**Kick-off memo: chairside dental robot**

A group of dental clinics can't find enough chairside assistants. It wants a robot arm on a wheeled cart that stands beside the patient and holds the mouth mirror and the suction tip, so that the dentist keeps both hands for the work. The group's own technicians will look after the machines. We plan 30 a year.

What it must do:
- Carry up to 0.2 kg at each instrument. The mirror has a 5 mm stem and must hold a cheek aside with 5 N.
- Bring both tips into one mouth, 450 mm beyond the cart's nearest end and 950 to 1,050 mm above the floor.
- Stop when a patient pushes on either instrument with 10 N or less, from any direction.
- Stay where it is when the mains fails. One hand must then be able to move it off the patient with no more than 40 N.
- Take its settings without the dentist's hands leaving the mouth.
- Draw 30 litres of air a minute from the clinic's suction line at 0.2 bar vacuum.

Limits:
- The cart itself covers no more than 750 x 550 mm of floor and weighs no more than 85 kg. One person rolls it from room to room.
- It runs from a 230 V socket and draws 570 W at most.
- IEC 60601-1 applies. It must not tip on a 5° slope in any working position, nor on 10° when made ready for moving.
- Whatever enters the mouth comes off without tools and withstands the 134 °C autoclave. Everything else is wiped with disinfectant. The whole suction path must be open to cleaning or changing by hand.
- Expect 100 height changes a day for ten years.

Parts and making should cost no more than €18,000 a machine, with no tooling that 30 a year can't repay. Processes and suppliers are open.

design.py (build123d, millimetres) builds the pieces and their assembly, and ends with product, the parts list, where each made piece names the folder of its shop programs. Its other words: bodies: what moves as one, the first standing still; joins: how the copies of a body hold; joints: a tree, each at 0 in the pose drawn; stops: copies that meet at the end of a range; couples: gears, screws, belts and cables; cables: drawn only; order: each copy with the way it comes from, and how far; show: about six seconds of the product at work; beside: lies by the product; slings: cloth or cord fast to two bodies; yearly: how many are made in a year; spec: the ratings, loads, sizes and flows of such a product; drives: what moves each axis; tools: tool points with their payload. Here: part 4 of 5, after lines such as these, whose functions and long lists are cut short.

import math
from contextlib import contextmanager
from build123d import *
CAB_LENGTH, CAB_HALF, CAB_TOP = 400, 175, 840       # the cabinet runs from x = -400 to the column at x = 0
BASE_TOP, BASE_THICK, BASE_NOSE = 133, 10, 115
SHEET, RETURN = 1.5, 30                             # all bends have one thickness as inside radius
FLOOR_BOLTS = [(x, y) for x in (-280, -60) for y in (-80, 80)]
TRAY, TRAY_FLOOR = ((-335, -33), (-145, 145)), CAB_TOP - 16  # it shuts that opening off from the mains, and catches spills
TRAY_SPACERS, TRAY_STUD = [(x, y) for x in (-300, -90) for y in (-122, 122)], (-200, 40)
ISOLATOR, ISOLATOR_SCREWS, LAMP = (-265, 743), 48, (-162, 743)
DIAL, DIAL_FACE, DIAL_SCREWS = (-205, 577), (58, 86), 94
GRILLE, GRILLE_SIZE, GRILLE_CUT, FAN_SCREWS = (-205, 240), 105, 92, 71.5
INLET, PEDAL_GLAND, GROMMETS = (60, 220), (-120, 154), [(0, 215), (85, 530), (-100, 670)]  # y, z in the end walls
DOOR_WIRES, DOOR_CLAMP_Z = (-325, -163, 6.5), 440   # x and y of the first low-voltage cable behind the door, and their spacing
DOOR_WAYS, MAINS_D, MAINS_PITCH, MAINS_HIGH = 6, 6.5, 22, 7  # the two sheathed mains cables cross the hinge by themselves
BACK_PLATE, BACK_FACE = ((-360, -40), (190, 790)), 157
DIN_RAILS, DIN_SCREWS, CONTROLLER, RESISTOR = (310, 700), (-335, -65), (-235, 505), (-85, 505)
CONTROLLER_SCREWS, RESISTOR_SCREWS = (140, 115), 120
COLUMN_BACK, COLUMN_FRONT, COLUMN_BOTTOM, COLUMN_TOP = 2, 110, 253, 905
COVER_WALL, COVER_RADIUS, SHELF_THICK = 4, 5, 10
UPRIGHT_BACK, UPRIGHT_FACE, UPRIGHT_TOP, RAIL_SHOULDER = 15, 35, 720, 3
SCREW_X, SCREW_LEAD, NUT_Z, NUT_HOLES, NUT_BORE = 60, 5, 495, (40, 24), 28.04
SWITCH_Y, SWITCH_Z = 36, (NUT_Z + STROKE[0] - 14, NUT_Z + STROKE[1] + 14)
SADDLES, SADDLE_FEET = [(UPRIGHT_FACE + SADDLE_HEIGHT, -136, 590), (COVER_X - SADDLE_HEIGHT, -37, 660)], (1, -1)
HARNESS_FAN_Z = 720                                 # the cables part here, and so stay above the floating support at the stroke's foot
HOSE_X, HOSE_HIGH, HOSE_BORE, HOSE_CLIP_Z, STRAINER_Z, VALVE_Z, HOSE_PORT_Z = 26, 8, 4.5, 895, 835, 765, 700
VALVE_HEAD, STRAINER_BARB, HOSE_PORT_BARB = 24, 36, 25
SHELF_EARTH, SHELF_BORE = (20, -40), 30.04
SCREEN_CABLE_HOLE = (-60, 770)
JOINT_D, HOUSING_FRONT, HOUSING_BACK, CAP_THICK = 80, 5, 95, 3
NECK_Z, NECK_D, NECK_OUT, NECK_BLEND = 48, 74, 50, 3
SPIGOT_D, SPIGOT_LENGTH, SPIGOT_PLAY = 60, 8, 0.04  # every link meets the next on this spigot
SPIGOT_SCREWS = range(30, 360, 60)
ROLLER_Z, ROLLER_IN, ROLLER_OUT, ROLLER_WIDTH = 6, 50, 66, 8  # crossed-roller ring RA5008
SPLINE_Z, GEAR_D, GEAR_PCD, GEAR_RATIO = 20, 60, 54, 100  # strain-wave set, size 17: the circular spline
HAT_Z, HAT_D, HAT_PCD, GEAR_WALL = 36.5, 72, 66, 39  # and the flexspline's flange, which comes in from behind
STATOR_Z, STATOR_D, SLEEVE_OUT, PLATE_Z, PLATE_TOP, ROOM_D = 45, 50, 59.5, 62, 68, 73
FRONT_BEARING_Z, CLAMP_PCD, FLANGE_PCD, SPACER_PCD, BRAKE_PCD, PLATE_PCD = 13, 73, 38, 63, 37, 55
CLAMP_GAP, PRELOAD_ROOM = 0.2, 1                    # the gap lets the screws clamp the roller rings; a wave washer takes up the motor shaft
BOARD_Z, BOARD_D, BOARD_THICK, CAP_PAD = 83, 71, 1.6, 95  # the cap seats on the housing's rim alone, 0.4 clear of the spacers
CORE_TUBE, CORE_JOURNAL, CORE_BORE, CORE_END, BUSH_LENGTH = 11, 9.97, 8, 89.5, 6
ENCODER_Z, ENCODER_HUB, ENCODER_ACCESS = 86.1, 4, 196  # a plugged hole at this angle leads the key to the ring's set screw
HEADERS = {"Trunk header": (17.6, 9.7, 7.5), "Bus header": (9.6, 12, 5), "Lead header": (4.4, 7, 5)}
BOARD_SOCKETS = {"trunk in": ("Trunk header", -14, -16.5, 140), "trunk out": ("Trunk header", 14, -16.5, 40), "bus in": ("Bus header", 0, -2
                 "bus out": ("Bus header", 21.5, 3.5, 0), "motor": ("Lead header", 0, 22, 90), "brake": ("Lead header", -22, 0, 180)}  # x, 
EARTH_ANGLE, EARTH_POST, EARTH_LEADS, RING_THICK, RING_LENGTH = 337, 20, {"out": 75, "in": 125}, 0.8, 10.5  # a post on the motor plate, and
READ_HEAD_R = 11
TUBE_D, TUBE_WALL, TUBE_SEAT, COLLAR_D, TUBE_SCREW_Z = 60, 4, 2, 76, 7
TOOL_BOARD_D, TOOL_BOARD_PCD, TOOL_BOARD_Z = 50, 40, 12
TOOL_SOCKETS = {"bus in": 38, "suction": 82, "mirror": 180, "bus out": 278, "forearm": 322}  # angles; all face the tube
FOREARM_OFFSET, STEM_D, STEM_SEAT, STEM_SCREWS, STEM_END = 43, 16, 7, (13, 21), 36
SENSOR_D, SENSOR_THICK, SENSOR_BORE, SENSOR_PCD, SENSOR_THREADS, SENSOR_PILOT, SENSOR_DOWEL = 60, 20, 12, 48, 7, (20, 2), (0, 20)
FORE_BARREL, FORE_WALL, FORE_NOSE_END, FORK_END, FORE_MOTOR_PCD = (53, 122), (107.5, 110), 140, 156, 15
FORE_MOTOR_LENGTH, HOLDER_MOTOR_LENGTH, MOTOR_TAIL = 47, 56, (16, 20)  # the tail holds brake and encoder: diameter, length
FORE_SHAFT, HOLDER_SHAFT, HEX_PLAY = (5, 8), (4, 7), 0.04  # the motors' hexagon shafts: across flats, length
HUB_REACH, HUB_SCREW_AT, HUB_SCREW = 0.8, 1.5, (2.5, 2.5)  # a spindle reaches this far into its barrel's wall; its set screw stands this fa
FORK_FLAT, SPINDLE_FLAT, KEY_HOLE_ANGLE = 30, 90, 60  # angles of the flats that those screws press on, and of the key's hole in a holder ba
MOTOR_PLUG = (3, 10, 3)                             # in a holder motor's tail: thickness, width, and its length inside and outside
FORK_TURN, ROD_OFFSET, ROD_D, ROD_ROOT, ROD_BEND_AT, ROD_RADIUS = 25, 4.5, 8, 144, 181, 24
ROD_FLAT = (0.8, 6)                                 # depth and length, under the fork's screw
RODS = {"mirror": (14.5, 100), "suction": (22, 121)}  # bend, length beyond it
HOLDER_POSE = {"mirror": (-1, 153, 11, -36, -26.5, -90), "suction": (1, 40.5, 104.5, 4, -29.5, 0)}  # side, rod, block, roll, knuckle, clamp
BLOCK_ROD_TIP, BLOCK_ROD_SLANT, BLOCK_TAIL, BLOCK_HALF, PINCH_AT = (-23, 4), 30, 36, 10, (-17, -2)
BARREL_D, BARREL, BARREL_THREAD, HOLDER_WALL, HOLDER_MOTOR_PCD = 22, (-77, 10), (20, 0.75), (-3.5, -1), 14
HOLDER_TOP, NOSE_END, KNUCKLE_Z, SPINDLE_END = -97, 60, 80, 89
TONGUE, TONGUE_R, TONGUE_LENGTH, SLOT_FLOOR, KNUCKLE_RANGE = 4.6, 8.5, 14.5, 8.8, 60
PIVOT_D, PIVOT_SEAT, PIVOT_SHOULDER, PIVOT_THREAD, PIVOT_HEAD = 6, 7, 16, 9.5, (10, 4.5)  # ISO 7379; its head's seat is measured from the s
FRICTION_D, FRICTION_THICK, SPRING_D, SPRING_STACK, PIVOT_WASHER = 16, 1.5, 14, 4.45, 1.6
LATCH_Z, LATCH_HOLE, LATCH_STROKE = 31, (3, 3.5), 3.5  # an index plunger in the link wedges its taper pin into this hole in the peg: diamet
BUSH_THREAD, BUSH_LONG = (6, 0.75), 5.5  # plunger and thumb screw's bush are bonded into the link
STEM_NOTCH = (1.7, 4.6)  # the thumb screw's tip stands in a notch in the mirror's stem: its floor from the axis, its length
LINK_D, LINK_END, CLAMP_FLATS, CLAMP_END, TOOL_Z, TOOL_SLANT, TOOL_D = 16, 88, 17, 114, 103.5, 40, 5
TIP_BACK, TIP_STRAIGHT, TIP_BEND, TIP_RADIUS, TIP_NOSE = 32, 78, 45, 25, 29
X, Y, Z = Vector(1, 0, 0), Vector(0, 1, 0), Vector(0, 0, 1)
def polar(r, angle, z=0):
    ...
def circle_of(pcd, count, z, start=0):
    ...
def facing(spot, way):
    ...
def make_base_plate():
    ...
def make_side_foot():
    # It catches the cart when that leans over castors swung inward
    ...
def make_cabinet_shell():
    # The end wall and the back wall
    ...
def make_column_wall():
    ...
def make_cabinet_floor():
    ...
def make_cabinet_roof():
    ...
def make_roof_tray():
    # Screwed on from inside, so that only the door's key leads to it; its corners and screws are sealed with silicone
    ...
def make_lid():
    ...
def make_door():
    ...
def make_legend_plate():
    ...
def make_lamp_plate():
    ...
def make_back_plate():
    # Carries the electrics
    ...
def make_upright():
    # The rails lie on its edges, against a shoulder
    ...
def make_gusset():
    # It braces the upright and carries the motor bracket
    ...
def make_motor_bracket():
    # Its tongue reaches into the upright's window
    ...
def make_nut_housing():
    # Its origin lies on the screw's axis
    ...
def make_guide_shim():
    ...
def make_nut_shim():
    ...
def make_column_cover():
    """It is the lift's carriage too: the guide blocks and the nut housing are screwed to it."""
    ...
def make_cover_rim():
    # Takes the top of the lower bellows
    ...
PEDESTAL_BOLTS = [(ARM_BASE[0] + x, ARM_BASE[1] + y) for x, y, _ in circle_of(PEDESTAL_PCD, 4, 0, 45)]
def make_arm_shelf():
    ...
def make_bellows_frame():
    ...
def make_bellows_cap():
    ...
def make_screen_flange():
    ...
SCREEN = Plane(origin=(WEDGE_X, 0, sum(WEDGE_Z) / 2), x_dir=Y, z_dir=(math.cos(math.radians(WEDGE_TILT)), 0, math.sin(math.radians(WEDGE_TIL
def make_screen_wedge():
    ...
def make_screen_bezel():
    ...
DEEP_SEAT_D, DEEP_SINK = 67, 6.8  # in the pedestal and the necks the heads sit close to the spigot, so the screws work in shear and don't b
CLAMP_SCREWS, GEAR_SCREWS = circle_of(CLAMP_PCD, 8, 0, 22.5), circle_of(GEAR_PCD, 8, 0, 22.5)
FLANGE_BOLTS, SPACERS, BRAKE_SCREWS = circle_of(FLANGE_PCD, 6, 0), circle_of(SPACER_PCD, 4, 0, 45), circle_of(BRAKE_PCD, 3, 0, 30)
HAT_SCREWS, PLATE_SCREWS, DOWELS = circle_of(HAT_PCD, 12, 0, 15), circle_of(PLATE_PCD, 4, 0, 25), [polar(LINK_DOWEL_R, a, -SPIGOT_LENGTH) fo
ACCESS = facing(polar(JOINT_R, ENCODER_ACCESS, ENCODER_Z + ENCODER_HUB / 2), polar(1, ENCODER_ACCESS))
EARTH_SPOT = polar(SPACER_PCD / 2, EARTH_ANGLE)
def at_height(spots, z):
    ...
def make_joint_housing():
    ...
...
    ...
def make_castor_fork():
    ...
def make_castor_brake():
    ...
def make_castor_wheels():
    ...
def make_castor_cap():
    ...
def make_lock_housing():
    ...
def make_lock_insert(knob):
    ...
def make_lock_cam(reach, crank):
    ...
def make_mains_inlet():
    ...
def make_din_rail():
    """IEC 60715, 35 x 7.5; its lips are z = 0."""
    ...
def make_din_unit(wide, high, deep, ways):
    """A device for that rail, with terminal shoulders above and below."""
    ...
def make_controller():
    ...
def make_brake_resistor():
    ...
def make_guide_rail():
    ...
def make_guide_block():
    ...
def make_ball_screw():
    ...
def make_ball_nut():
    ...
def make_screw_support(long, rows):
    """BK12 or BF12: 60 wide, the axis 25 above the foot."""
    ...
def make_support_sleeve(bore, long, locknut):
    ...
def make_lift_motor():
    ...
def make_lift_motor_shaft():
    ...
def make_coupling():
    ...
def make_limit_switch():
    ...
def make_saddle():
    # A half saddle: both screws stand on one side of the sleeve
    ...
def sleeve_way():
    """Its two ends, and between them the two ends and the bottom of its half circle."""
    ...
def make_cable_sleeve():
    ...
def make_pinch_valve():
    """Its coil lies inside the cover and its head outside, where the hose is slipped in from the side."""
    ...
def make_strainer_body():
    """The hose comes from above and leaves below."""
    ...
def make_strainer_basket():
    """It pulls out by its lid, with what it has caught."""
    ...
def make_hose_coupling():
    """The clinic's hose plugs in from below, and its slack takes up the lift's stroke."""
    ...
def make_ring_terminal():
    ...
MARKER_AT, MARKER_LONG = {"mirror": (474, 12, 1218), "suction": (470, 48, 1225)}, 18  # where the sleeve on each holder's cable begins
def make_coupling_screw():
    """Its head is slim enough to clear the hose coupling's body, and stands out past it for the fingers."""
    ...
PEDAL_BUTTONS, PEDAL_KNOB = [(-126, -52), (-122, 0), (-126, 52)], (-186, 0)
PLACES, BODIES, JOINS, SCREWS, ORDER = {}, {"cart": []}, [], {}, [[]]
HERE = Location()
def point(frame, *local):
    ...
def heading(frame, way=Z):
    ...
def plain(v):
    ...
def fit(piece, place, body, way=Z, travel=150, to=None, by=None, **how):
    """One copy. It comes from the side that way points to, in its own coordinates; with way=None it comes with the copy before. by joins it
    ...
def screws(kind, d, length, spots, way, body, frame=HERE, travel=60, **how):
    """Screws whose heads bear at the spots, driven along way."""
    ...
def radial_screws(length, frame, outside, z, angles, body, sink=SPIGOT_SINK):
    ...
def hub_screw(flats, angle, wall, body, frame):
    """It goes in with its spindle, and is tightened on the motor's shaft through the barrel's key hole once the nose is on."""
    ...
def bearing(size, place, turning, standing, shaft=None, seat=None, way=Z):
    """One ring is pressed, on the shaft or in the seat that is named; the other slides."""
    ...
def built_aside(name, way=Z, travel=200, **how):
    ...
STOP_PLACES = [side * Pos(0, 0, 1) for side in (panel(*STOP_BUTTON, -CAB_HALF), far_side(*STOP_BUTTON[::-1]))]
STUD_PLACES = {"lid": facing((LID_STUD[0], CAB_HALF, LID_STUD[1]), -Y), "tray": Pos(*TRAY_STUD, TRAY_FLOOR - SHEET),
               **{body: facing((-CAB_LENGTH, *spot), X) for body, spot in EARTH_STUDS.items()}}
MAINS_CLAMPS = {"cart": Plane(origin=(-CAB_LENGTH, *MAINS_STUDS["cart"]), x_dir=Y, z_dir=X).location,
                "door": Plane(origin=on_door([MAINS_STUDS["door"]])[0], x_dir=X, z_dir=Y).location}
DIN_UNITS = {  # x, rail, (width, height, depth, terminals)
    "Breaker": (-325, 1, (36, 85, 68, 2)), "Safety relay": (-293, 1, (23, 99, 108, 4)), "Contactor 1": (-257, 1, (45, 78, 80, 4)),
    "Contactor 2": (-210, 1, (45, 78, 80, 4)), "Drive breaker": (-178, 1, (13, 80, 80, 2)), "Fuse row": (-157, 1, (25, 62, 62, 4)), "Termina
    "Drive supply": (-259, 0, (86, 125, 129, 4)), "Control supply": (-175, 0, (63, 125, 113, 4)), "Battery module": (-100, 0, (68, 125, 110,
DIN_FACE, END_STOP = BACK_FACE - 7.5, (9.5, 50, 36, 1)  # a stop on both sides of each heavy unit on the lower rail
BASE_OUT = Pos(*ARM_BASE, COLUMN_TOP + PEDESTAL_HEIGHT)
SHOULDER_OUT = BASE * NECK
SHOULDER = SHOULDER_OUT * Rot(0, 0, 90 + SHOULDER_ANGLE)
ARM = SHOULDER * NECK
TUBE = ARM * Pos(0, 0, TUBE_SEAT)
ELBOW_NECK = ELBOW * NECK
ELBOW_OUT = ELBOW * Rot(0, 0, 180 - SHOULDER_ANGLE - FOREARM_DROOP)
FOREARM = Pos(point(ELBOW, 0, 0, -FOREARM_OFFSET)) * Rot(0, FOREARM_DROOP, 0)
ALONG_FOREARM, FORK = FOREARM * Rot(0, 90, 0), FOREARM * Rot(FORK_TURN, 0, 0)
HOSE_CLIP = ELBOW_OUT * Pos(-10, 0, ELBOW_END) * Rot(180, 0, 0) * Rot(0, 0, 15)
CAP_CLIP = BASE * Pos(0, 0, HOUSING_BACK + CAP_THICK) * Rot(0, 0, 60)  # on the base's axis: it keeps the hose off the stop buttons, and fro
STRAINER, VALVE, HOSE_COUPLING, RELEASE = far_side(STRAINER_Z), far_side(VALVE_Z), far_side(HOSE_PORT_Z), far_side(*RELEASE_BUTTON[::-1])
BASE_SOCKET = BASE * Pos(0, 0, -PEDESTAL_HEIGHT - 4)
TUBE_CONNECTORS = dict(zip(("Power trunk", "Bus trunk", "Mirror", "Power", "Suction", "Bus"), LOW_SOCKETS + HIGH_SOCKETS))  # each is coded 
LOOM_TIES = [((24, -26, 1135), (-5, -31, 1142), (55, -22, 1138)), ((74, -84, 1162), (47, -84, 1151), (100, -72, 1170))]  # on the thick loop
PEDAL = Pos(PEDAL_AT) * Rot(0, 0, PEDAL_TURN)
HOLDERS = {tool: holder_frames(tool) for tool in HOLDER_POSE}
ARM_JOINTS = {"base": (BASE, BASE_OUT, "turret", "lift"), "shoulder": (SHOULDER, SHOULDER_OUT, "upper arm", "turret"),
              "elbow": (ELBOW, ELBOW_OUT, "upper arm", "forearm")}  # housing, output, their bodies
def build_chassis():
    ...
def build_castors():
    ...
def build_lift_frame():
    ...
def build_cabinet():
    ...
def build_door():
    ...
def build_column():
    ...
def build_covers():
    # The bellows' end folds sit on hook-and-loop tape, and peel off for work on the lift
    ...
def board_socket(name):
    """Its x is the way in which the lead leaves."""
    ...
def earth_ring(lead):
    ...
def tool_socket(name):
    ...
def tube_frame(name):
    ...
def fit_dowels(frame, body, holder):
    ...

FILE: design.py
def build_joint(name):
    # Every thread of arm and holders, the barrels' too, is set with medium thread lock
    case, out, fixed, turning = ARM_JOINTS[name]
    rotor, up = f"{name} rotor", lambda z: case * Pos(0, 0, z)
    fit("Joint housing", case, fixed)
    fit("Flexspline", case, fixed)
    with built_aside(f"{name} stator", heading(case)):
        sleeve = fit("Motor sleeve", case, fixed)
        fit("Shaft seal", up(GEAR_WALL + 1), fixed, to=sleeve, by="press")
        fit("Stator", case, fixed, to=sleeve, by="glue")
    screws("Cap", 3, 14, at_height(HAT_SCREWS, STATOR_Z - 1), -Z, fixed, case, 80)
    with built_aside(f"{name} rotor", heading(case)):
        shaft = fit("Motor shaft", case, rotor)
        fit("Tube bush", up(SHAFT_END - BUSH_LENGTH), rotor, to=shaft, by="press")
        fit("Rotor", up(ROTOR_Z), rotor, to=shaft, by="glue")
        bearing(6802, up(PLATE_Z), rotor, fixed, shaft)
    plate = fit("Motor plate", case, fixed)
    screws("Cap", 2.5, 12, at_height(PLATE_SCREWS, PLATE_TOP), -Z, fixed, case)
    fit("Lead bush", case * Pos(LEAD_HOLE), fixed, to=plate, by="press")
    for spot in at_height(SPACERS, PLATE_TOP):
        fit("Long spacer", case * Pos(spot), fixed)
    fit("Earth post", case * Pos(*EARTH_SPOT[:2], PLATE_TOP), fixed)
    fit("Wave generator", case, rotor, -Z)
    fit("Circlip", up(CLIP_GROOVE[1] - 1), rotor, -Z, to=shaft, by="snap")
    bearing(6802, up(FRONT_BEARING_Z), rotor, turning, shaft, way=-Z)  # pressed by its inner ring, with the shaft's far end on the anvil
    with built_aside(f"{name} gear", heading(case, -Z)):
        fit("Spline carrier", out, turning)
        fit("Preload washer", out * Pos(0, 0, FRONT_BEARING_Z - PRELOAD_ROOM), turning)
        fit("Circular spline", out, turning)
        screws("Cap", 3, 10, at_height(GEAR_SCREWS, SPLINE_Z + 5.5), -Z, turning, out)
    fit("Roller ring inner", up(ROLLER_Z), turning, -Z)
    fit("Roller ring outer", up(ROLLER_Z), fixed, None)
    fit("Clamp ring", case, fixed, -Z)
    screws("Cap", 2.5, 8, at_height(CLAMP_SCREWS, CLAMP_SCREW_SEAT), Z, fixed, case)
    with built_aside(f"{name} output", heading(case, -Z)):
        output = fit("Output flange", out, turning)
        fit_dowels(out, turning, output)
        fit("Central tube", out, turning, to=output, by="glue")  # it sets with its far end in the bush
        fit("Output seal", out * Pos(0, 0, sum(SEAL_GROOVE[:2]) / 2), turning)
    screws("Cap", 4, 20, at_height(FLANGE_BOLTS, FLANGE_BOLT_SEAT), Z, turning, out)
    fit("Brake", case, fixed)
    fit("Brake disc", case, rotor, None)
    screws("Cap", 2.5, 16, at_height(BRAKE_SCREWS, PLATE_TOP + 10), -Z, fixed, case)
    fit("Motor encoder ring", up(SHAFT_END - 2.5), rotor, to=shaft, by="press")
    with built_aside(f"{name} drive", heading(case)):
        board = fit("Drive board", up(BOARD_Z), fixed)
        for place in (Pos(0, READ_HEAD_R, BOARD_Z + BOARD_THICK), Pos(0, -READ_HEAD_R, BOARD_Z) * Rot(180, 0, 0)):
            fit("Read head", case * place, fixed, to=board, by="solder")
        for socket, (header, *_) in BOARD_SOCKETS.items():
            fit(header, case * board_socket(socket), fixed, to=board, by="solder")
    for spot in at_height(SPACERS, BOARD_Z + BOARD_THICK):
        fit("Short spacer", case * Pos(spot), fixed)
    ring = up(ENCODER_Z) * Rot(0, 0, ENCODER_ACCESS)
    fit("Output encoder ring", ring, turning)
    screws("Set", 2.5, 8, [(CORE_JOURNAL / 2 + 8, 0, ENCODER_HUB / 2)], -X, turning, ring, 40)
    screws("Set", 4, 4, [(0, 0, 0)], -Z, fixed, case * ACCESS, 20)


def close_joint(name):
    """The cores are threaded with bare crimped contacts, latched into their plugs and plugged in before the cap goes on."""
    case, _, fixed, _ = ARM_JOINTS[name]
    for lead in EARTH_LEADS:
        fit("Ring terminal", case * earth_ring(lead), fixed, travel=30)
    washer = case * earth_ring("in") * Pos(0, 0, RING_THICK)
    fit("Toothed washer M3", washer, fixed, travel=30)
    screws("Button", 3, 6, [(0, 0, 0.8)], -Z, fixed, washer)
    fit("Joint cap", case, fixed)
    screws("Sunk", 3, 8, at_height(SPACERS, HOUSING_BACK + CAP_THICK), -Z, fixed, case)


def close_neck(frame, body, housing):
    radial_screws(10, frame, DEEP_SEAT_D, -SPIGOT_LENGTH / 2, SPIGOT_SCREWS, body, DEEP_SINK)
    fit("Neck band", frame, body, to=housing, by="clamp", in_place="opened")  # an endless band, stretched into place


def build_adapter(frame, name, way):
    with built_aside(name, heading(frame, way)):
        fit_dowels(frame, "upper arm", fit("Tube adapter", frame, "upper arm"))


def build_elbow():
    """With forearm and tool board, whose plugs are all in the open until it goes onto the tube."""
    build_joint("elbow")
    build_adapter(ELBOW_NECK, "upper adapter", Z)
    close_neck(ELBOW_NECK, "upper arm", "Joint housing-3")
    for spot in at_height(TOOL_SPACERS, TUBE_SEAT):
        fit("Short spacer", ELBOW_NECK * Pos(spot), "upper arm")
    with built_aside("tool board", heading(ELBOW_NECK)):
        board = fit("Tool board", ELBOW_NECK * Pos(0, 0, TOOL_BOARD_Z), "upper arm")
        for socket in TOOL_SOCKETS:
            fit("Upright bus header" if "bus" in socket else "Board socket", ELBOW_NECK * tool_socket(socket), "upper arm", to=board, by="solder")
    screws("Button", 3, 6, at_height(TOOL_SPACERS, TOOL_BOARD_Z + BOARD_THICK), -Z, "upper arm", ELBOW_NECK)
    with built_aside("force sensor", heading(ELBOW_OUT, -Z)):
        on_dowel = lambda z: ELBOW_OUT * Pos(*SENSOR_DOWEL, z - 5)
        fit("Link dowel", on_dowel(ELBOW_DISC - 0.5), "forearm", -Z, 30, fit("Elbow flange", ELBOW_OUT, "forearm"), "press")
        fit("Force sensor", ELBOW_OUT, "forearm", -Z)
        screws("Sunk", 4, 10, at_height(SENSOR_SCREWS, -SPIGOT_LENGTH), -Z, "forearm", ELBOW_OUT)
        with built_aside("forearm boss", heading(ELBOW_OUT, -Z)):
            boss = fit("Forearm boss", ELBOW_OUT, "forearm")
            fit("Link dowel", on_dowel(SENSOR_FACE + 0.5), "forearm", Z, 30, boss, "press")
            fit("Hose clip", HOSE_CLIP, "forearm", to=boss, by="glue")
        screws("Cap", 4, 10, at_height(SENSOR_SCREWS, SENSOR_FACE - BOSS_DISC), Z, "forearm", ELBOW_OUT)
    radial_screws(14, ELBOW_OUT, ELBOW_D, -SPIGOT_LENGTH / 2, SPIGOT_SCREWS, "forearm")
    build_forearm()


def build_arm():
    with built_aside("arm"):  # built, wired and tried on the bench
        build_joint("base")
        fit("Pedestal", BASE_OUT, "lift", -Z)
        radial_screws(10, BASE_OUT, DEEP_SEAT_D, -SPIGOT_LENGTH / 2, SPIGOT_SCREWS, "lift", DEEP_SINK)
        fit("Base socket", BASE_SOCKET, "lift", -Z)
        with built_aside("shoulder joint", heading(SHOULDER)):
            build_joint("shoulder")
        close_neck(SHOULDER_OUT, "turret", "Joint housing-1")
        with built_aside("upper arm", heading(ARM)):
            fit("Arm tube", TUBE, "upper arm")
            for name in TUBE_CONNECTORS:
                fit(f"{name} socket", tube_frame(name), "upper arm")
            build_adapter(ARM, "lower adapter", -Z)
            radial_screws(12, ARM, COLLAR_D, TUBE_SCREW_Z, TUBE_SCREWS, "upper arm")
        close_neck(ARM, "upper arm", "Joint housing-2")
        with built_aside("elbow", heading(ARM)):
            build_elbow()
        radial_screws(12, ELBOW_NECK, COLLAR_D, TUBE_SCREW_Z, TUBE_SCREWS, "upper arm")
        for name in ARM_JOINTS:
            close_joint(name)
    screws("Cap", 6, 16, [(x, y, COLUMN_TOP - SHELF_THICK + 1.5) for x, y in PEDESTAL_BOLTS], Z, "lift")
    fit("Hose clip", CAP_CLIP, "turret", travel=30, to="Joint cap-1", by="glue")
    for name in ("Mirror", "Power", "Suction", "Bus"):
        fit(f"{name} plug", tube_frame(name), "upper arm")
    for spot, before, after in LOOM_TIES:
        along = (Vector(after) - Vector(before)).normalized()
        fit("Loom tie", Plane(origin=spot, x_dir=Z - along * along.Z, z_dir=along).location, "upper arm", in_place="tied")


def build_forearm():
    at, fork = lambda z: ALONG_FOREARM * Pos(0, 0, z), FORK * Rot(0, 90, 0)
    with built_aside("forearm", heading(ALONG_FOREARM)):
        fit("Forearm barrel", ALONG_FOREARM, "forearm")
        fit("Forearm motor", at(FORE_WALL[0]), "forearm", -Z)
        fit("Forearm motor shaft", fork * Pos(0, 0, FORE_WALL[0]), "fork", None)
        screws("Cap", 2, 6, circle_of(FORE_MOTOR_PCD, 3, FORE_WALL[1]), -Z, "forearm", ALONG_FOREARM)
        fit("Forearm root", ALONG_FOREARM, "forearm", -Z)
        with built_aside("forearm nose", heading(ALONG_FOREARM)):
            nose = fit("Forearm nose", ALONG_FOREARM, "forearm")
            for z, way in zip(FORE_BEARINGS, (-Z, Z)):
                bearing(6801, at(z), "fork", "forearm", seat=nose, way=way)
            fit("Fork spindle", fork, "fork")
            fit("Fork clip", fork * Pos(0, 0, FORK_GROOVE[1] - 1.1), "fork", -X, 30)
            hub_screw(FORE_SHAFT[0], FORK_FLAT, FORE_WALL[1], "fork", fork)
        screws("Set", *HUB_SCREW, *FORE_KEY_HOLE, "forearm", ALONG_FOREARM, 20)
    screws("Set", 5, 6, [(x, 0, -FOREARM_OFFSET - STEM_FLAT[0] - 6) for x in STEM_SCREWS], Z, "forearm", ELBOW_OUT)


def build_rods():
    for tool, (rod, *_) in HOLDERS.items():
        side = HOLDER_POSE[tool][0]
        fit(f"{tool.title()} rod", rod, "fork", X)
        screws("Cap", 4, 6, [(0, side * (ROD_OFFSET + ROD_D / 2 - ROD_FLAT[0] + 6), FORK_SCREW_Z)], -Y * side, "fork", FORK * Rot(0, 90, 0))


def marker_frame(tool):
    return facing(MARKER_AT[tool], (point(HOLDERS[tool][1], -38, 0, HOLDER_TOP - 24) - Vector(MARKER_AT[tool])).normalized())


def motor_frame(tool):
    """Barrel and motor, turned so that the key hole faces the spindle's set screw."""
    return HOLDERS[tool][2] * Rot(0, 0, SPINDLE_FLAT - KEY_HOLE_ANGLE)


def latch_frame(tool):
    return HOLDERS[tool][3] * facing((0, 0, LATCH_Z), -Y)


def clamp_frame(tool, out=0):
    """On the thumb screw's axis, that far from the instrument's."""
    return HOLDERS[tool][4] * facing((0, -out, TOOL_Z), -Y)


def build_holder(tool):
    rod, barrel, spindle, link, clamp = HOLDERS[tool]
    at, turning, swinging = lambda z: barrel * Pos(0, 0, z), f"{tool} spindle", f"{tool} link"
    on_pivot = lambda y, way=Y: spindle * Plane(origin=(0, y, KNUCKLE_Z), x_dir=X, z_dir=way).location
    with built_aside(f"{tool} holder", heading(rod * Rot(0, 0, RODS[tool][0]), X), 60):
        tube = fit("Holder barrel", motor_frame(tool), "fork")
        motor = fit("Holder motor", motor_frame(tool) * Pos(0, 0, HOLDER_WALL[0]), "fork", -Z)
        fit("Holder motor shaft", spindle * Pos(0, 0, HOLDER_WALL[0]), turning, None)
        screws("Cap", 2, 6, circle_of(HOLDER_MOTOR_PCD, 3, HOLDER_WALL[1]), -Z, "fork", motor_frame(tool))
        fit("Motor plug", motor_frame(tool) * Pos(0, 0, HOLDER_TAIL - MOTOR_PLUG[2]), "fork", -Z, 30, motor, "press")
        with built_aside(f"{tool} cap", heading(barrel, -Z)):
            fit("Holder cap", barrel, "fork")
            fit(f"{tool.title()} holder socket", at(HOLDER_TOP), "fork")
        fit("Socket nut", at(HOLDER_TOP - 4), "fork", -Z, 30)
        screws("Cap", 3, 4, [(CAP_SCREW[0], 0, CAP_SCREW[1])], -X, "fork", barrel, 20)
        fit("Cable tie", at(BARREL[0]), "fork", to=tube, by="clamp")
        JOINS.append([fit("Clamp block", barrel, "fork", to=tube, by="clamp"), f"{tool.title()} rod-1", "clamp"])
        with built_aside(f"{tool} nose", heading(barrel)):
            nose = fit("Holder nose", barrel, "fork")
            for z, way in zip(HOLDER_BEARINGS, (-Z, Z)):
                bearing(688, at(z), turning, "fork", seat=nose, way=way)
            fit("Holder seal", at(HOLDER_SEAL_Z), "fork", to=nose, by="press")
            fit("Holder spindle", spindle, turning)
            fit("Holder clip", spindle * Pos(0, 0, SPINDLE_GROOVE[1] - 0.9), turning, -X, 30)
            hub_screw(HOLDER_SHAFT[0], SPINDLE_FLAT, HOLDER_WALL[1], turning, spindle)
        springs = -TONGUE / 2 - FRICTION_THICK
        for y in (springs, TONGUE / 2):
            fit("Friction washer", on_pivot(y), turning, -Y, 30)
        fit("Knuckle tongue", link, f"{tool} tongue", travel=40)
        fit("Pivot screw", on_pivot(PIVOT_SEAT), turning, travel=30)
        for piece, y in (("Disc spring stack", springs), ("Pivot washer", springs - SPRING_STACK), ("Pivot nut", springs - SPRING_STACK - PIVOT_WASHER)):
            fit(piece, on_pivot(y, -Y), turning, travel=30)
    fit("Rod pin", barrel * facing(BLOCK_PIN, -Y), "fork", travel=20, to=f"{tool.title()} rod-1", by="press")
    screws("Cap", 4, 16, [(PINCH_AT[0], BLOCK_WAIST, PINCH_AT[1])], -Y, "fork", barrel, 30)
    fit(f"{tool.title()} plug ring", at(HOLDER_TOP), "fork", -Z, 15)
    fit(f"{tool.title()} holder plug", at(HOLDER_TOP), "fork", None)
    fit("Marker sleeve", marker_frame(tool), "fork", in_place="threaded")
    head = fit("Tool link", clamp, swinging, travel=40)
    fit("Screw bush", clamp_frame(tool, CLAMP_FLATS / 2 - BUSH_LONG), swinging, travel=20, to=head, by="glue")
    fit("Plunger body", latch_frame(tool), swinging, travel=20, to=head, by="glue")
    fit("Plunger pin", latch_frame(tool), f"{tool} latch", None)
    fit({"mirror": "Mirror", "suction": "Suction tip"}[tool], clamp * TOOL, tool)  # the hose on its end keeps the suction tip from falling
    fit("Thumb screw", clamp_frame(tool, {"mirror": STEM_NOTCH[0], "suction": TOOL_D / 2}[tool] + 10), f"{tool} thumb screw", travel=20)


def build_foot_control():
    fit("Pedal sole", PEDAL, "cart")
    for piece, spot in (("housing", (0, 0)), ("hoop", (0, 0)), ("knob", PEDAL_KNOB), *zip(("blue button", "red button", "blue button"), PEDAL_BUTTONS),
                        ("left paddle", (0, 0)), ("right paddle", (0, 0))):
        fit(f"Pedal {piece}", PEDAL * Pos(spot), "cart", None)


for stage in (build_chassis, build_lift_frame, build_castors, build_column, build_arm, build_cabinet, build_door, build_covers, build_rods,
              lambda: build_holder("suction"), lambda: build_holder("mirror"), build_foot_control):
    stage()


# ---------------------------------------------------------------- cables
CABLES = []
BLACK_LEAD, GREY_LEAD, BROWN, BLUE, EARTH, PLUS, BUS = "#1b1c22 rubber", "#93939b rubber", "#6b3a1e rubber", "#2050b0 rubber", "#6fb52a rubber", "#c02020 rubber", "#6a3f9a rubber"
LOOMS, RISER_X, HINGE_RISER_X, DOOR_WIRES_Y = (212, 406, 610, 785), -30, -378, DOOR_WIRES[1]  # the level runs on the back plate, and the upright ones beside it
TERMINALS = {**{unit: (x, DIN_RAILS[rail], wide, high, ways) for unit, (x, rail, (wide, high, _, ways)) in DIN_UNITS.items()},
             "Controller": (*CONTROLLER, 181, 129, 8), "Brake resistor": (*RESISTOR, 40, RESISTOR_SCREWS - 16, 2)}
UP, DOWN = 1, -1
MAINS_CORES = 6  # they are laid first, and run clear of the low-voltage cores
FLEX_CABLE = "continuous-flex (drag-chain) cable, class 6 strands, PUR or TPE jacket, rated for 5 million strokes at 7.5 d"  # all eight in the lift's sleeve
# Inside the arm, side by side in the 8 mm tubes: diameter, colour, place in the row. Single ETFE cores of 0.75 mm2, and cores of 0.14 and 0.05 mm2 in a thin jacket:
# five in the bus, four in each of the others
TRUNK = {"earth": (1.6, EARTH, -3), "bus": (2.4, BUS, -0.8), "48 V": (1.6, PLUS, 1.4), "0 V": (1.6, BLUE, 3)}
WRIST = {"earth": (1.6, EARTH, -3), "sensor": (1.8, BUS, -1.3), "encoder": (1.8, GREY_LEAD, 0.5), "motor": (2.4, BLACK_LEAD, 2.6)}  # the motor's quad feeds its brake too
UNDER_CAP, HEADER_Z, BESIDE_BOARD = HOUSING_BACK + 0.1, BOARD_Z + BOARD_THICK + 2.5, 32.2


def laid(body, *corners, frame=HERE):
    """Straight runs between corners."""
    return [(body, point(frame, *Vector(c)), False) for c in corners]


def hanging(body, *spots, frame=HERE):
    """A free curve through the spots."""
    return [(body, point(frame, *Vector(s)), True) for s in spots]


def cable(d, finish, *runs, **more):
    """Corners are rounded to 3.4 diameters; a spot on an arc brings its own direction."""
    way, through = [stop for run in runs for stop in run], []
    legs = [b[1] - a[1] for a, b in zip(way, way[1:])]
    for (body, spot, free), last, coming in zip(way, legs[:1] + legs, legs + legs[-1:]):
        before, after = last.normalized(), coming.normalized()
        half, middle = math.radians(before.get_angle(after)) / 2, (before * coming.length + after * last.length if free else before + after).normalized()
        if isinstance(free, Vector):
            stops = [(spot, free)]
        elif free or half < 0.01:
            stops = [(spot, middle)]
        else:
            cut, rise = 3.4 * d * math.tan(half), 3.4 * d * (1 / math.cos(half) - 1)
            stops = [(spot - before * cut, before), (spot + (after - before).normalized() * rise, middle), (spot + after * cut, after)]
        through += [[body, plain(at), plain(along)] for at, along in stops]
    CABLES.append({"d": d, "finish": finish, **more, "through": through})


def lane():
    """The next cable's own place in the looms: its y, and how far it lies off their middle."""
    return BACK_FACE - (40 if len(CABLES) < MAINS_CORES else 10) - 3 * (len(CABLES) % 4), 4 * (len(CABLES) // 4 % 8) - 14

def stub(unit, pole, side):
    """From a terminal to the loom above or below it."""
    (x, z, wide, high, ways), (y, off) = TERMINALS[unit], lane()
    x, z = x + wide * ((pole + 0.5) / ways - 0.5), z + side * high / 2
    return [(x, y, z), (x, y, min(LOOMS, key=lambda loom: abs(loom - z)) + off)]


def wire(d, finish, start, end):
    a, b, (y, off) = stub(*start), stub(*end), lane()
    cable(d, finish, laid("cart", *a, *([] if a[1][2] == b[1][2] else [(RISER_X + off, y, ends[1][2]) for ends in (a, b)]), *b[::-1]))


def leaving(terminal, x, z):
    """From a terminal along its loom to x, and up or down to z."""
    start = stub(*terminal)
    return laid("cart", *start, (x, *start[1][1:]), (x, start[1][1], z))


def over_hinge(k, to_z, *end):
    """The k-th cable's slack loop between cabinet and door, and its way along the door."""
    x, top, low = DOOR_WIRES[0] + DOOR_WIRES[2] * k, 470 + 7 * k, 350 + 7 * k
    return laid("cart", (HINGE_RISER_X, -40 - 7 * k, top), (HINGE_RISER_X, -40 - 7 * k, low)) + laid("door", (x, DOOR_WIRES_Y, low), (x, DOOR_WIRES_Y, to_z), *end)


def to_door(k, terminal, to_z, *end):
    return leaving(terminal, HINGE_RISER_X, 470 + 7 * k) + over_hinge(k, to_z, *end)


def to_column(terminal, angle):
    """Through the top grommet and the sleeve; angle gives the cable's place in the bundle."""
    (y, z), (dx, dy, _), (start, fixed, _, moving, _) = GROMMETS[2], polar(5.2, angle), sleeve_way()
    middle, across, off = (fixed + moving) / 2, (moving - fixed).normalized(), Vector(dx, dy)
    centre, radius = middle + off - across * off.dot(across), (moving - fixed).length / 2 - off.dot(across)
    bow = [(body, centre - (across * c + Z * s) * radius, across * s - Z * c) for body, (c, s, _) in zip(["cart"] * 3 + ["lift"] * 2, circle_of(2, 8, 0))]
    rising = centre + across * radius
    return (leaving(terminal, -42, z + dx) + laid("cart", (-42, y + dy, z + dx), (start.X + dx, y + dy, z + dx), start + off + Z * 25, fixed + off + Z * 20)
            + bow + laid("lift", rising + Z * 20, (rising.X, rising.Y, HARNESS_FAN_Z)))


def in_joint(name, *corners):
    case, _, fixed, _ = ARM_JOINTS[name]
    return laid(fixed, *corners, frame=case)


def into_header(socket, off, out=0):
    """Where a lead enters a plug on the drive board, or that far in front of it."""
    return point(board_socket(socket), HEADERS[BOARD_SOCKETS[socket][0]][0] / 2 + out, off, HEADER_Z - BOARD_Z - BOARD_THICK)


def into_ring(lead, out=0):
    return point(earth_ring(lead), RING_LENGTH + out, 0, 1.6)


def up_tube(name, core, x=None):
    """Along a joint's central tube, in which it twists, and under the cap to its plug or its ring terminal."""
    (case, _, fixed, _), x, off = ARM_JOINTS[name], TRUNK[core][2] if x is None else x, 1.5 if core == "48 V" else -1.5
    end = {"earth": [(6, 1, UNDER_CAP), (15, 2, UNDER_CAP - 1.5), into_ring("in", 3), into_ring("in")],
           "bus": [(x, -8, UNDER_CAP), (0, -15, UNDER_CAP - 3), into_header("bus in", 0, 2), into_header("bus in", 0)]}.get(
        core, [(-6, -off, UNDER_CAP), (-18, -2 - off, UNDER_CAP), (-28, -1 - off, UNDER_CAP - 3), into_header("trunk in", off, 6), into_header("trunk in", off)])
    return laid(fixed, (x, 0, CORE_END - 12), (x, 0, CORE_END - 3), frame=case) + hanging(fixed, *end, frame=case)


def through_neck(name, core):
    """From its plug or its ring terminal, down the board's notch and out through the middle of the neck."""
    y, off = -TRUNK[core][2], 1.5 if core == "48 V" else -1.5
    start, down = {"earth": (into_ring("out"), 6.1), "bus": (into_header("bus out", 0), BOARD_SOCKETS["bus out"][2])}.get(core, (into_header("trunk out", off), 1.3 * off - 1.2))
    return in_joint(name, start, (BESIDE_BOARD + 3 * (core == "bus"), down, start.Z), (BESIDE_BOARD, y, NECK_Z), (NECK_OUT, y, NECK_Z))


def inside_tube(name, off=0, depth=16):
    return laid("upper arm", (off, 0, -5), (off, 0, -depth), frame=tube_frame(name))


def on_tool_board(name, off, high):
    """Down into a socket of the tool board, from that height over the adapter's face."""
    return laid("upper arm", (off, 0, high - TOOL_BOARD_Z - BOARD_THICK), (off, 0, 5), frame=ELBOW_NECK * tool_socket(name))


def service_loop(name, off, high):
    """From a connector back along the tube: the elbow draws 120 off the tube with everything plugged in."""
    lead = inside_tube(name, off)
    x, y, _ = (ELBOW_NECK.inverse() * Pos(lead[1][1])).position
    return lead + laid("upper arm", (x, y, high), frame=ELBOW_NECK)


def over_hinge_mains(k):
    """A sheathed mains cable from above its clamp on the end wall, by a slack loop, to the isolator."""
    wall, door = (point(MAINS_CLAMPS[body], (0.5 - k) * MAINS_PITCH, 0, SHEET + MAINS_HIGH) for body in ("cart", "door"))
    low, end = 585 + 15 * k, ISOLATOR[1] - 18 + 36 * k
    return (laid("cart", (wall.X, wall.Y, 765 + 25 * k), (wall.X, wall.Y, low))
            + laid("door", (door.X, door.Y, low), (door.X, door.Y, end), (ISOLATOR[0] - 19, door.Y, end)))


def wire_cabinet():
    dial = lambda dz: (DIAL[1] + dz, (DIAL[0] - DIAL_FACE[0] / 2, DOOR_WIRES_Y, DIAL[1] + dz))
    stud, door_stud, inlet_x = point(STUD_PLACES["cart"], 0, 0, 10), point(STUD_PLACES["door"], 0, 0, 10), 45 - CAB_LENGTH
    cable(MAINS_D, BLACK_LEAD, laid("cart", (inlet_x, *INLET), (-330, *INLET), (-330, INLET[0], 270), (-391.5, 30, 330), (-391.5, 30, 765)), over_hinge_mains(0))
    breaker = stub("Breaker", 0.5, UP)[0]
    cable(MAINS_D, BLACK_LEAD, laid("cart", breaker, (*breaker[:2], 790)), over_hinge_mains(1))
    for k, colour in enumerate((BROWN, BLUE)):  # live and neutral
        for supply in ("Drive supply", "Control supply"):
            wire(2.5, colour, ("Breaker", k, DOWN), (supply, k, DOWN))
    cable(2.5, EARTH, laid("cart", (inlet_x, INLET[0], INLET[1] + 6), (-340, INLET[0], INLET[1] + 6), (-340, stud.Y, stud.Z), stud))
    cable(2.5, EARTH, laid("cart", stud, stud + X * 25, (stud.X + 25, stud.Y, 470)), over_hinge(0, door_stud.Z, door_stud + X * 30, door_stud))
    cable(2.5, EARTH, leaving(("Terminal row", 11, DOWN), -345, stud.Z + 20), laid("cart", (-345, stud.Y, stud.Z + 20), stud))
    lid_stud, floor_bolt = point(STUD_PLACES["lid"], 0, 0, 10), Vector(*FLOOR_BOLTS[1], BASE_TOP + SHEET + 4.3)
    start, tray_screw, tray_stud = stub("Terminal row", 11, UP), Vector(*TRAY_SPACERS[3], TRAY_FLOOR - SHEET - 2.75), point(STUD_PLACES["tray"], 0, 0, 10)
    cable(2.5, EARTH, laid("cart", *start, (tray_screw.X, tray_screw.Y, start[1][2] + 15), tray_screw))
    cable(2.5, EARTH, laid("cart", tray_stud, tray_stud + Z * 14, (-120, -20, tray_stud.Z + 14)), laid("lid", (lid_stud.X, 100, lid_stud.Z), lid_stud))
    cable(2.5, EARTH, laid("cart", stud, stud + X * 20, (stud.X + 20, stud.Y, 180), (floor_bolt.X, floor_bolt.Y, 180), floor_bolt))
    for supply in ("Drive supply", "Control supply"):
        wire(2.5, EARTH, ("Terminal row", 10, DOWN), (supply, 3, DOWN))
    row, fuses, relay, first, second, battery = "Terminal row", "Fuse row", "Safety relay", "Contactor 1", "Contactor 2", "Battery module"
    for colour, start, end in (
            (PLUS, ("Drive supply", 0, UP), (first, 0, DOWN)), (PLUS, (first, 0, UP), (second, 0, UP)), (PLUS, (second, 0, DOWN), ("Drive breaker", 0, DOWN)),  # 48 V through both
            (PLUS, ("Drive breaker", 0, UP), (row, 0, UP)), (BLUE, ("Drive breaker", 1, UP), (row, 1, UP)), (BLUE, ("Drive supply", 3, UP), (row, 1, DOWN)),
            (PLUS, ("Control supply", 0, UP), (row, 4, DOWN)), (BLUE, ("Control supply", 3, UP), (row, 5, DOWN)),
            (PLUS, (row, 4, DOWN), (first, 1, DOWN)), (PLUS, (first, 1, UP), (second, 1, UP)), (PLUS, (second, 1, DOWN), (row, 2, UP)),  # switched 24 V through both
            (PLUS, (row, 4, UP), (fuses, 0, UP)), (PLUS, (fuses, 1, DOWN), (relay, 0, UP)), (BLUE, (row, 5, UP), (relay, 1, UP)),  # the fuses are bridged at the top
            (PLUS, (fuses, 3, DOWN), (battery, 0, UP)), (BLUE, (row, 8, DOWN), (battery, 1, UP)), (PLUS, (battery, 2, UP), (row, 7, DOWN)), (BLUE, (battery, 3, UP), (row, 1, DOWN)),
            (PLUS, (relay, 3, UP), (first, 3, UP)), (BLUE, (row, 6, DOWN), (first, 3, DOWN)),  # each coil on a channel of its own
            (PLUS, (relay, 0, DOWN), (second, 3, UP)), (BLUE, (row, 6, DOWN), (second, 3, DOWN)),
            (BLACK_LEAD, (relay, 2, UP), (first, 2, UP)), (BLACK_LEAD, (first, 2, DOWN), (second, 2, DOWN)), (BLACK_LEAD, (second, 2, UP), (relay, 2, DOWN)),  # mirror contacts
            (PLUS, (fuses, 0, DOWN), ("Controller", 2, UP)), (BLUE, (row, 8, DOWN), ("Controller", 3, UP)),  # the controller's own supply, never switched
            (PLUS, (row, 0, DOWN), ("Controller", 4, UP)), (BLUE, (row, 1, DOWN), ("Controller", 5, UP)),  # 48 V to its chopper
            (PLUS, ("Controller", 6, DOWN), ("Brake resistor", 0, DOWN)), (BLUE, ("Controller", 7, DOWN), ("Brake resistor", 1, DOWN))):
        wire(2.5, colour, start, end)
    wire(3, GREY_LEAD, (relay, 3, DOWN), ("Controller", 0, UP))
    wire(3, BUS, ("Controller", 7, UP), (row, 3, DOWN))
    for colour, terminal, side in ((PLUS, (fuses, 2, DOWN), 1), (BLUE, (row, 8, DOWN), -1)):  # lamp and fan
        x, high, low = LAMP[0] - 2 * side, LAMP[1] - 75 + 2 * side, GRILLE[1] + 2 * side
        cable(1.8, colour, to_door(1 + 0.2 * side, terminal, high, (x, DOOR_WIRES_Y, high), (x, DOOR_WIRES_Y, LAMP[1] - 9.8)))
        cable(1.8, colour, to_door(2 + 0.2 * side, terminal, low, (GRILLE[0] - 40, DOOR_WIRES_Y, low)))
    cable(5, GREY_LEAD, to_door(3, ("Controller", 1, UP), *dial(20)))
    cable(5, GREY_LEAD, to_door(4, (row, 2, DOWN), *dial(0)))
    y, z = GROMMETS[0]
    cable(5, BLACK_LEAD, over_hinge(5, *dial(-20))[::-1], laid("cart", (-60, y, 505), (-60, y, z), (SCREW_X - 28, y, z)))
    for k, switch_z in enumerate(SWITCH_Z):
        x, y, z = UPRIGHT_FACE + 3, GROMMETS[1][0] + 8 * k - 4, GROMMETS[1][1]
        cable(3, BLACK_LEAD, leaving(("Controller", 4 + k, DOWN), -42, z), laid("cart", (-42, y, z), (x, y, z), (x, y, switch_z), (x, SWITCH_Y + 16, switch_z)))


def wire_column():
    contacts = [point(place, 0, 0, -COVER_WALL - 49) for place in STOP_PLACES]
    cable(4, "#d8b020 rubber", to_column(("Safety relay", 1, DOWN), 0),
          laid("lift", contacts[0] + Vector(3, 35, -70), contacts[0] + Y * 35, contacts[0]), name=FLEX_CABLE)
    cable(4, "#d8b020 rubber", laid("lift", *(contacts[0] + Vector(12, dy, 0) for dy in (0, 22)), (92, 0, 825),
                                    *(contacts[1] + Vector(12, dy, 0) for dy in (-22, 0))))
    release = lambda x, z=-COVER_WALL - 48: point(RELEASE, x, 0, z)
    cable(4, "#d8b020 rubber", laid("lift", contacts[1], contacts[1] - Y * 25, release(12, -77), release(12)))
    cable(2, PLUS, to_column(("Terminal row", 7, UP), 320), laid("lift", (92, -20, 745), release(0, -80), release(0)), name=FLEX_CABLE)
    cable(2, PLUS, laid("lift", release(-12), release(-12, -80), point(BASE_SOCKET, 0, 5, -100), point(BASE_SOCKET, 0, 5, -40)))
    for colour, pole, angle, x in ((PLUS, 2, 142, -2), (BLUE, 3, 158, 2)):  # the pinch valve
        cable(1.8, colour, to_column(("Controller", pole, DOWN), angle),
              laid("lift", (70 - x, -20, VALVE_Z), point(VALVE, x, 0, -85), point(VALVE, x, 0, -COVER_WALL - 50)), name=FLEX_CABLE)
    cable(4.5, GREY_LEAD, to_column(("Controller", 6, UP), 60),
          laid("lift", (SADDLES[1][0] - 3, *SCREEN_CABLE_HOLE), point(SCREEN.location, SCREEN_CABLE_HOLE[0], 17, -30)), name=FLEX_CABLE)
    cable(2.5, EARTH, to_column(("Terminal row", 9, DOWN), 110), laid("lift", (*SHELF_EARTH, 850), (*SHELF_EARTH, COLUMN_TOP - SHELF_THICK - 3.2)), name=FLEX_CABLE)
    for d, colour, pole, angle, off in ((5.5, BLACK_LEAD, 0, 208, 2.5), (4.5, BUS, 3, 276, -2.7)):  # power, 3 x 0.75 mm2 with earth, and bus, to the arm's plug
        cable(d, colour, to_column(("Terminal row", pole, DOWN), angle), laid("lift", (off, 0, -100), (off, 0, -40), frame=BASE_SOCKET), name=FLEX_CABLE)


def wire_arm():
    for core, (d, colour, x) in TRUNK.items():
        cable(d, colour, laid("lift", (x, 0, 7), (x, 0, 20), frame=BASE_SOCKET), up_tube("base", core))
        cable(d, colour, through_neck("base", core), up_tube("shoulder", core))
        connector, off = ("Bus", 0) if core == "bus" else ("Power", {"earth": -1.7, "48 V": 0, "0 V": 1.7}[core])
        cable(d, colour, through_neck("shoulder", core), inside_tube(f"{connector} trunk", off, 26)[::-1])
        if core == "bus":
            cable(d, colour, service_loop("Bus", 0, 105), on_tool_board("bus in", 0, 105))
            cable(d, colour, through_neck("elbow", core), laid("upper arm", (0, -x, 32), frame=ELBOW_NECK), on_tool_board("bus out", 0, 32))
        else:
            cable(d, colour, service_loop("Power", off, 140), laid("upper arm", (0, -x, 140), frame=ELBOW_NECK), through_neck("elbow", core)[::-1])
    for name in ARM_JOINTS:
        for x, colour in ((-1.5, BROWN), (0, BLACK_LEAD), (1.5, GREY_LEAD)):  # the three phases
            cable(1.3, colour, in_joint(name, (x, 22.5, STATOR_Z + 15.5), (x, 24.2, PLATE_Z + 0.5), (x, LEAD_HOLE[1], PLATE_TOP + 2), (x, 33, BOARD_Z - 5),
                                        (x, 33, HEADER_Z), into_header("motor", -x)))
        for y, colour in ((-0.8, PLUS), (0.8, BLUE)):
            cable(1.2, colour, in_joint(name, (-22, y, PLATE_TOP + 3), (-33, y, PLATE_TOP + 3), (-33, y, HEADER_Z), into_header("brake", -y)))
    tail, outer = FORE_WALL[0] - FORE_MOTOR_LENGTH - MOTOR_TAIL[1], BESIDE_BOARD + 2.6
    for lead, (d, colour, y) in WRIST.items():  # through the forearm's stem and the elbow's tube
        start = [(0, -FOREARM_OFFSET - ELBOW_DISC + 5, -SENSOR_BORE / 2), (0, -FOREARM_OFFSET + 5, -y)] if lead == "sensor" else [(tail, 0, -y), (0, 0, -y)]  # slack across the sensor
        run = laid("forearm", *start, (0, -FOREARM_OFFSET, -y), frame=FOREARM)
        if lead in ("earth", "sensor"):
            cable(d, colour, run, up_tube("elbow", "earth" if lead == "earth" else "bus", y))
        else:
            cable(d, colour, run, in_joint("elbow", (0, y, CORE_END - 12), (0, y, UNDER_CAP), (16, y, UNDER_CAP), (outer, y, HEADER_Z + 6), (outer, y, NECK_Z + 2.6)),
                  laid("upper arm", (-2.6, y, 36 + d), frame=ELBOW_NECK), on_tool_board("forearm", y - 1.5, 36 + d))
    for lead, off in (("encoder", -1.2), ("motor", 0.9)):
        d, colour, _ = WRIST[lead]
        for tool, high in (("mirror", 130), ("suction", 118)):
            cable(d, colour, service_loop(tool.title(), off, high), on_tool_board(tool, off, high))
            # The socket's own leads are 60 long and lie in a loose coil, so the cap draws off far enough to pull their plug
            turn, r = 180 * (off > 0), 5.8
            coil = [polar(r, turn + 90 * k, CAP_FLOOR + 4.6 + 0.55 * k) for k in range(6)]
            cable(d * 0.7, colour, hanging("fork", polar(2.5, turn - 90, CAP_FLOOR + 3), *coil, polar(2.5, turn + 90, HOLDER_TAIL - MOTOR_PLUG[2]), frame=motor_frame(tool)))


def wire_outside():
    out_of = lambda name, high: hanging("upper arm", (0, 0, high), (0, 0, high + 6), frame=tube_frame(name))
    into = lambda tool: hanging("fork", *((0, 0, k * MARKER_LONG / 2) for k in range(3)), frame=marker_frame(tool)) + hanging("fork", (-38, 0, HOLDER_TOP - 24), (-32, 0, HOLDER_TOP - 24), frame=HOLDERS[tool][1])
    cable(7.5, BLACK_LEAD, out_of("Power trunk", 24),
          hanging("upper arm", (84, -88, 1087), (50, -98, 1099), (13, -104, 1114), (-18, -96, 1129), (-34, -70, 1140), (-28, -45, 1146), (-5, -31, 1142),
                  (24, -26, 1135), (55, -22, 1138), (87, -20, 1151), (114, -20, 1162), (139, -27, 1161)), out_of("Power", 46)[::-1])
    cable(7.5, BLACK_LEAD, out_of("Bus trunk", 24),
          hanging("upper arm", (85, -40, 1093), (59, -36, 1112), (34, -43, 1126), (28, -66, 1139), (47, -84, 1151), (74, -84, 1162), (100, -72, 1170),
                  (124, -59, 1181), (147, -52, 1183)), out_of("Bus", 46)[::-1])
    cable(5, BLACK_LEAD, out_of("Mirror", 46),
          hanging("upper arm", (131, -88, 1157), (108, -98, 1162), (90, -106, 1152), (90, -112, 1134), (106, -110, 1118), (121, -96, 1119), (120, -76, 1133),
                  (108, -52, 1148), (116, -14, 1160), (168, 10, 1170), (207, 30, 1188)), hanging("forearm", (268, 36, 1188), (330, 46, 1166), (376, 46, 1153)),
          hanging("fork", (416, 43, 1160), (447, 30, 1188)), into("mirror"))
    cable(5, BLACK_LEAD, out_of("Suction", 46),
          hanging("upper arm", (146, -89, 1169), (118, -90, 1175), (84, -74, 1172), (48, -56, 1157), (34, -32, 1145), (52, -10, 1132), (102, 0, 1142),
                  (162, 18, 1162), (199, 36, 1177)), hanging("forearm", (260, 44, 1181), (322, 52, 1165), (377, 52, 1151)),
          hanging("fork", (421, 50, 1155), (450, 46, 1183)), into("suction"))
    # The suction hose, silicone 9 x 4.5, for 35 litres a minute at 0.2 bar: from the tip, behind the arm, to the strainer; a short length from there through the pinch
    # valve to the coupling for the clinic's line. No bore is narrower than the tip's 4. It is pushed 12 over the barbs and the tip, and drawn to their ends
    # Between its clips it has slack for the whole range of every joint
    in_clip = lambda body, clip: hanging(body, (-9, 0, HOSE_HIGH), (9, 0, HOSE_HIGH), frame=clip)
    cable(9, GREY_LEAD, laid("lift", point(STRAINER, 0, -STRAINER_BARB, HOSE_HIGH), point(HOSE_COUPLING, 0, HOSE_PORT_BARB, HOSE_HIGH)))
    cable(9, GREY_LEAD, laid("lift", *(point(STRAINER, 0, y, HOSE_HIGH) for y in (STRAINER_BARB, COLUMN_TOP - STRAINER_Z))),
          hanging("lift", (24, 207, 962), (21, 200, 1019), (22, 145, 1037)), hanging("turret", (27, 91, 1027)), in_clip("turret", CAP_CLIP), hanging("turret", (126, 24, 1036)),
          hanging("upper arm", (154, 68, 1056), (149, 120, 1078), (153, 142, 1130), (180, 111, 1168), (216, 69, 1173)), in_clip("forearm", HOSE_CLIP),
          hanging("forearm", (312, 49, 1129), (346, 65, 1099)), hanging("fork", (377, 97, 1065), (423, 130, 1042), (479, 133, 1047), (538, 111, 1062), (587, 76, 1071)),
          hanging("suction", (0, 0, -TIP_BACK - 14), (0, 0, -TIP_BACK), frame=HOLDERS["suction"][4] * TOOL))
    (y, z), (x, _, port_z) = PEDAL_GLAND, stub("Controller", 0, DOWN)[0]
    cable(8, GREY_LEAD, hanging("cart", (-240, 0, 16), (-260, 0, 16), frame=PEDAL),
          hanging("cart", (-142, -578, 6), (-284, -453, 5), (-411, -373, 5), (-520, -270, 12), (-545, -209, 50), (-512, -160, 102), (-464, -127, 145)),
          laid("cart", (-CAB_LENGTH - 30, y, z), (x, y, z), (x, 20, z + 60), (x, 20, port_z - 40), (x, BACK_FACE - 22, port_z - 40), (x, BACK_FACE - 22, port_z)))


for stage in (wire_cabinet, wire_column, wire_arm, wire_outside):
    stage()


def copies(piece, shape):
    return [place * shape for place in PLACES[piece]]


if __name__ == "__main__":
    assembly = Compound(children=[
        *copies("Base plate", make_base_plate()),  # Base plate
        *copies("Side foot", make_side_foot()),  # Side foot
        *copies("Cabinet shell", make_cabinet_shell()),  # Cabinet shell
        *copies("Column wall", make_column_wall()),  # Column wall
        *copies("Cabinet floor", make_cabinet_floor()),  # Cabinet floor
        *copies("Cabinet roof", make_cabinet_roof()),  # Cabinet roof
        *copies("Roof tray", make_roof_tray()),  # Roof tray
        *copies("Lid", make_lid()),  # Lid
        *copies("Door", make_door()),  # Door
        *copies("Legend plate", make_legend_plate()),  # Legend plate
        *copies("Lamp plate", make_lamp_plate()),  # Lamp plate
        *copies("Back plate", make_back_plate()),  # Back plate
        *copies("Upright", make_upright()),  # Upright
        *copies("Gusset", make_gusset()),  # Gusset
        *copies("Motor bracket", make_motor_bracket()),  # Motor bracket
        *copies("Nut housing", make_nut_housing()),  # Nut housing
        *copies("Guide shim", make_guide_shim()),  # Guide shim
        *copies("Nut shim", make_nut_shim()),  # Nut shim
        *copies("Column cover", make_column_cover()),  # Column cover
        *copies("Cover rim", make_cover_rim()),  # Cover rim
        *copies("Arm shelf", make_arm_shelf()),  # Arm shelf
        *copies("Bellows frame", make_bellows_frame()),  # Bellows frame
        *copies("Bellows cap", make_bellows_cap()),  # Bellows cap
        *copies("Screen flange", make_screen_flange()),  # Screen flange
        *copies("Screen wedge", make_screen_wedge()),  # Screen wedge
        *copies("Screen bezel", make_screen_bezel()),  # Screen bezel
        *copies("Pedestal", make_pedestal()),  # Pedestal
        *copies("Joint housing", make_joint_housing()),  # Joint housing
        *copies("Joint cap", make_joint_cap()),  # Joint cap
        *copies("Clamp ring", make_clamp_ring()),  # Clamp ring
        *copies("Motor sleeve", make_motor_sleeve()),  # Motor sleeve
        *copies("Motor plate", make_motor_plate()),  # Motor plate
        *copies("Tube adapter", make_tube_adapter()),  # Tube adapter
        *copies("Elbow flange", make_elbow_flange()),  # Elbow flange
        *copies("Forearm boss", make_forearm_boss()),  # Forearm boss
        *copies("Clamp block", make_clamp_block()),  # Clamp block
        *copies("Arm tube", make_arm_tube()),  # Arm tube
        *copies("Output flange", make_output_flange()),  # Output flange
        *copies("Spline carrier", make_spline_carrier()),  # Spline carrier
        *copies("Motor shaft", make_motor_shaft()),  # Motor shaft
        *copies("Central tube", make_central_tube()),  # Central tube
        *copies("Drive board", make_drive_board()),  # Drive board
        *copies("Tool board", make_tool_board()),  # Tool board
        *copies("Forearm root", make_forearm_root()),  # Forearm root
        *copies("Forearm barrel", make_forearm_barrel()),  # Forearm barrel
        *copies("Forearm nose", make_forearm_nose()),  # Forearm nose
        *copies("Fork spindle", make_fork_spindle()),  # Fork spindle
        *copies("Mirror rod", make_mirror_rod()),  # Mirror rod
        *copies("Suction rod", make_suction_rod()),  # Suction rod
        *copies("Holder cap", make_holder_cap()),  # Holder cap
        *copies("Holder barrel", make_holder_barrel()),  # Holder barrel
        *copies("Holder nose", make_holder_nose()),  # Holder nose
        *copies("Holder spindle", make_holder_spindle()),  # Holder spindle
        *copies("Knuckle tongue", make_knuckle_tongue()),  # Knuckle tongue
        *copies("Friction washer", make_friction_washer()),  # Friction washer
        *copies("Tool link", make_tool_link()),  # Tool link
        *copies("Suction tip", make_suction_tip()),  # Suction tip
        *copies("Castor plate", make_castor_plate()),  # Castor plate
        *copies("Castor fork", make_castor_fork()),  # Castor fork
        *copies("Castor brake", make_castor_brake()),  # Castor brake
        *copies("Castor wheels", make_castor_wheels()),  # Castor wheels
        *copies("Castor cap", make_castor_cap()),  # Castor cap
        *copies("Strainer body", make_strainer_body()),  # Strainer body
        *copies("Strainer basket", make_strainer_basket()),  # Strainer basket
        *copies("Hose coupling", make_hose_coupling()),  # Hose coupling
        *copies("Coupling screw", make_coupling_screw()),  # Coupling screw
        *copies("Guide rail", make_guide_rail()),  # Guide rail
        *copies("Guide block", make_guide_block()),  # Guide block
        *copies("Lift motor", make_lift_motor()),  # Lift motor
        *copies("Lift motor shaft", make_lift_motor_shaft()),  # Lift motor shaft
        *copies("Coupling", make_coupling()),  # Coupling
        *copies("Ball screw", make_ball_screw()),  # Ball screw
        *copies("Ball nut", make_ball_nut()),  # Ball nut
        *copies("Buffer", make_ring(18, 28, 0, 10)),  # Buffer
        *copies("Fixed support", make_screw_support(25, (6, 19))),  # Fixed support
        *copies("Fixed support sleeve", make_support_sleeve(12, 25, 12)),  # Fixed support sleeve
        *copies("Floating support", make_screw_support(20, (10,))),  # Floating support
        *copies("Floating support sleeve", make_support_sleeve(10, 20, 0)),  # Floating support sleeve
        *copies("Limit switch", make_limit_switch()),  # Limit switch
        *copies("Cable sleeve", make_cable_sleeve()),  # Cable sleeve
        *copies("Saddle", make_saddle()),  # Saddle
        *copies("Pinch valve", make_pinch_valve()),  # Pinch valve
        *copies("Clinch nut M3", make_clinch_nut(3)),  # Clinch nut M3
        *copies("Clinch nut M4", make_clinch_nut(4)),  # Clinch nut M4
        *copies("Legend nut", make_nut(2, 4, 1.6)),  # Legend nut
        *copies("Standoff", make_ring(5, 7.1, 0, 16)),  # Standoff
        *copies("Earth stud", make_ring(0, 4, 0, 10)),  # Earth stud
        *copies("Earth nut", make_nut(4, 7, 3.2)),  # Earth nut
        *copies("Toothed washer M6", make_ring(6.4, 11, 0, 1)),  # Toothed washer M6
        *copies("Toothed washer M4", make_ring(4.3, 8, 0, 1)),  # Toothed washer M4
        *copies("Toothed washer M3", make_ring(3.2, 6, 0, 0.8)),  # Toothed washer M3
        *copies("Ring terminal", make_ring_terminal()),  # Ring terminal
        *copies("Cable clamp", make_cable_clamp()),  # Cable clamp
        *copies("Mains clamp", make_mains_clamp()),  # Mains clamp
        *copies("Clamp stud", make_ring(0, 4, 0, 10)),  # Clamp stud
        *copies("Clamp nut", make_nut(4, 7, 3.2)),  # Clamp nut
        *copies("Lead bush", make_lead_bush()),  # Lead bush
        *copies("Grommet", make_grommet()),  # Grommet
        *copies("Mains inlet", make_mains_inlet()),  # Mains inlet
        *copies("Cable gland", make_gland()),  # Cable gland
        *copies("Gland nut", make_nut(16, 24, 8)),  # Gland nut
        *copies("DIN rail", make_din_rail()),  # DIN rail
        *copies("Breaker", make_din_unit(*DIN_UNITS["Breaker"][2])),  # Breaker
        *copies("Safety relay", make_din_unit(*DIN_UNITS["Safety relay"][2])),  # Safety relay
        *copies("Contactor", make_din_unit(*DIN_UNITS["Contactor 1"][2])),  # Contactor
        *copies("Terminal row", make_din_unit(*DIN_UNITS["Terminal row"][2])),  # Terminal row

        *copies("Drive breaker", make_din_unit(*DIN_UNITS["Drive breaker"][2])),  # Drive breaker
        *copies("Fuse row", make_din_unit(*DIN_UNITS["Fuse row"][2])),  # Fuse row
        *copies("Battery module", make_din_unit(*DIN_UNITS["Battery module"][2])),  # Battery module
        *copies("End stop", make_din_unit(*END_STOP)),  # End stop
        *copies("Drive supply", make_din_unit(*DIN_UNITS["Drive supply"][2])),  # Drive supply
        *copies("Control supply", make_din_unit(*DIN_UNITS["Control supply"][2])),  # Control supply
        *copies("Controller", make_controller()),  # Controller
        *copies("Brake resistor", make_brake_resistor()),  # Brake resistor
        *copies("Lock housing", make_lock_housing()),  # Lock housing
        *copies("Lock insert", make_lock_insert(False)),  # Lock insert
        *copies("Lock knob", make_lock_insert(True)),  # Lock knob
        *copies("Panel nut", make_nut(22, 27, 4)),  # Panel nut
        *copies("Lid cam", make_lock_cam(38, 0)),  # Lid cam
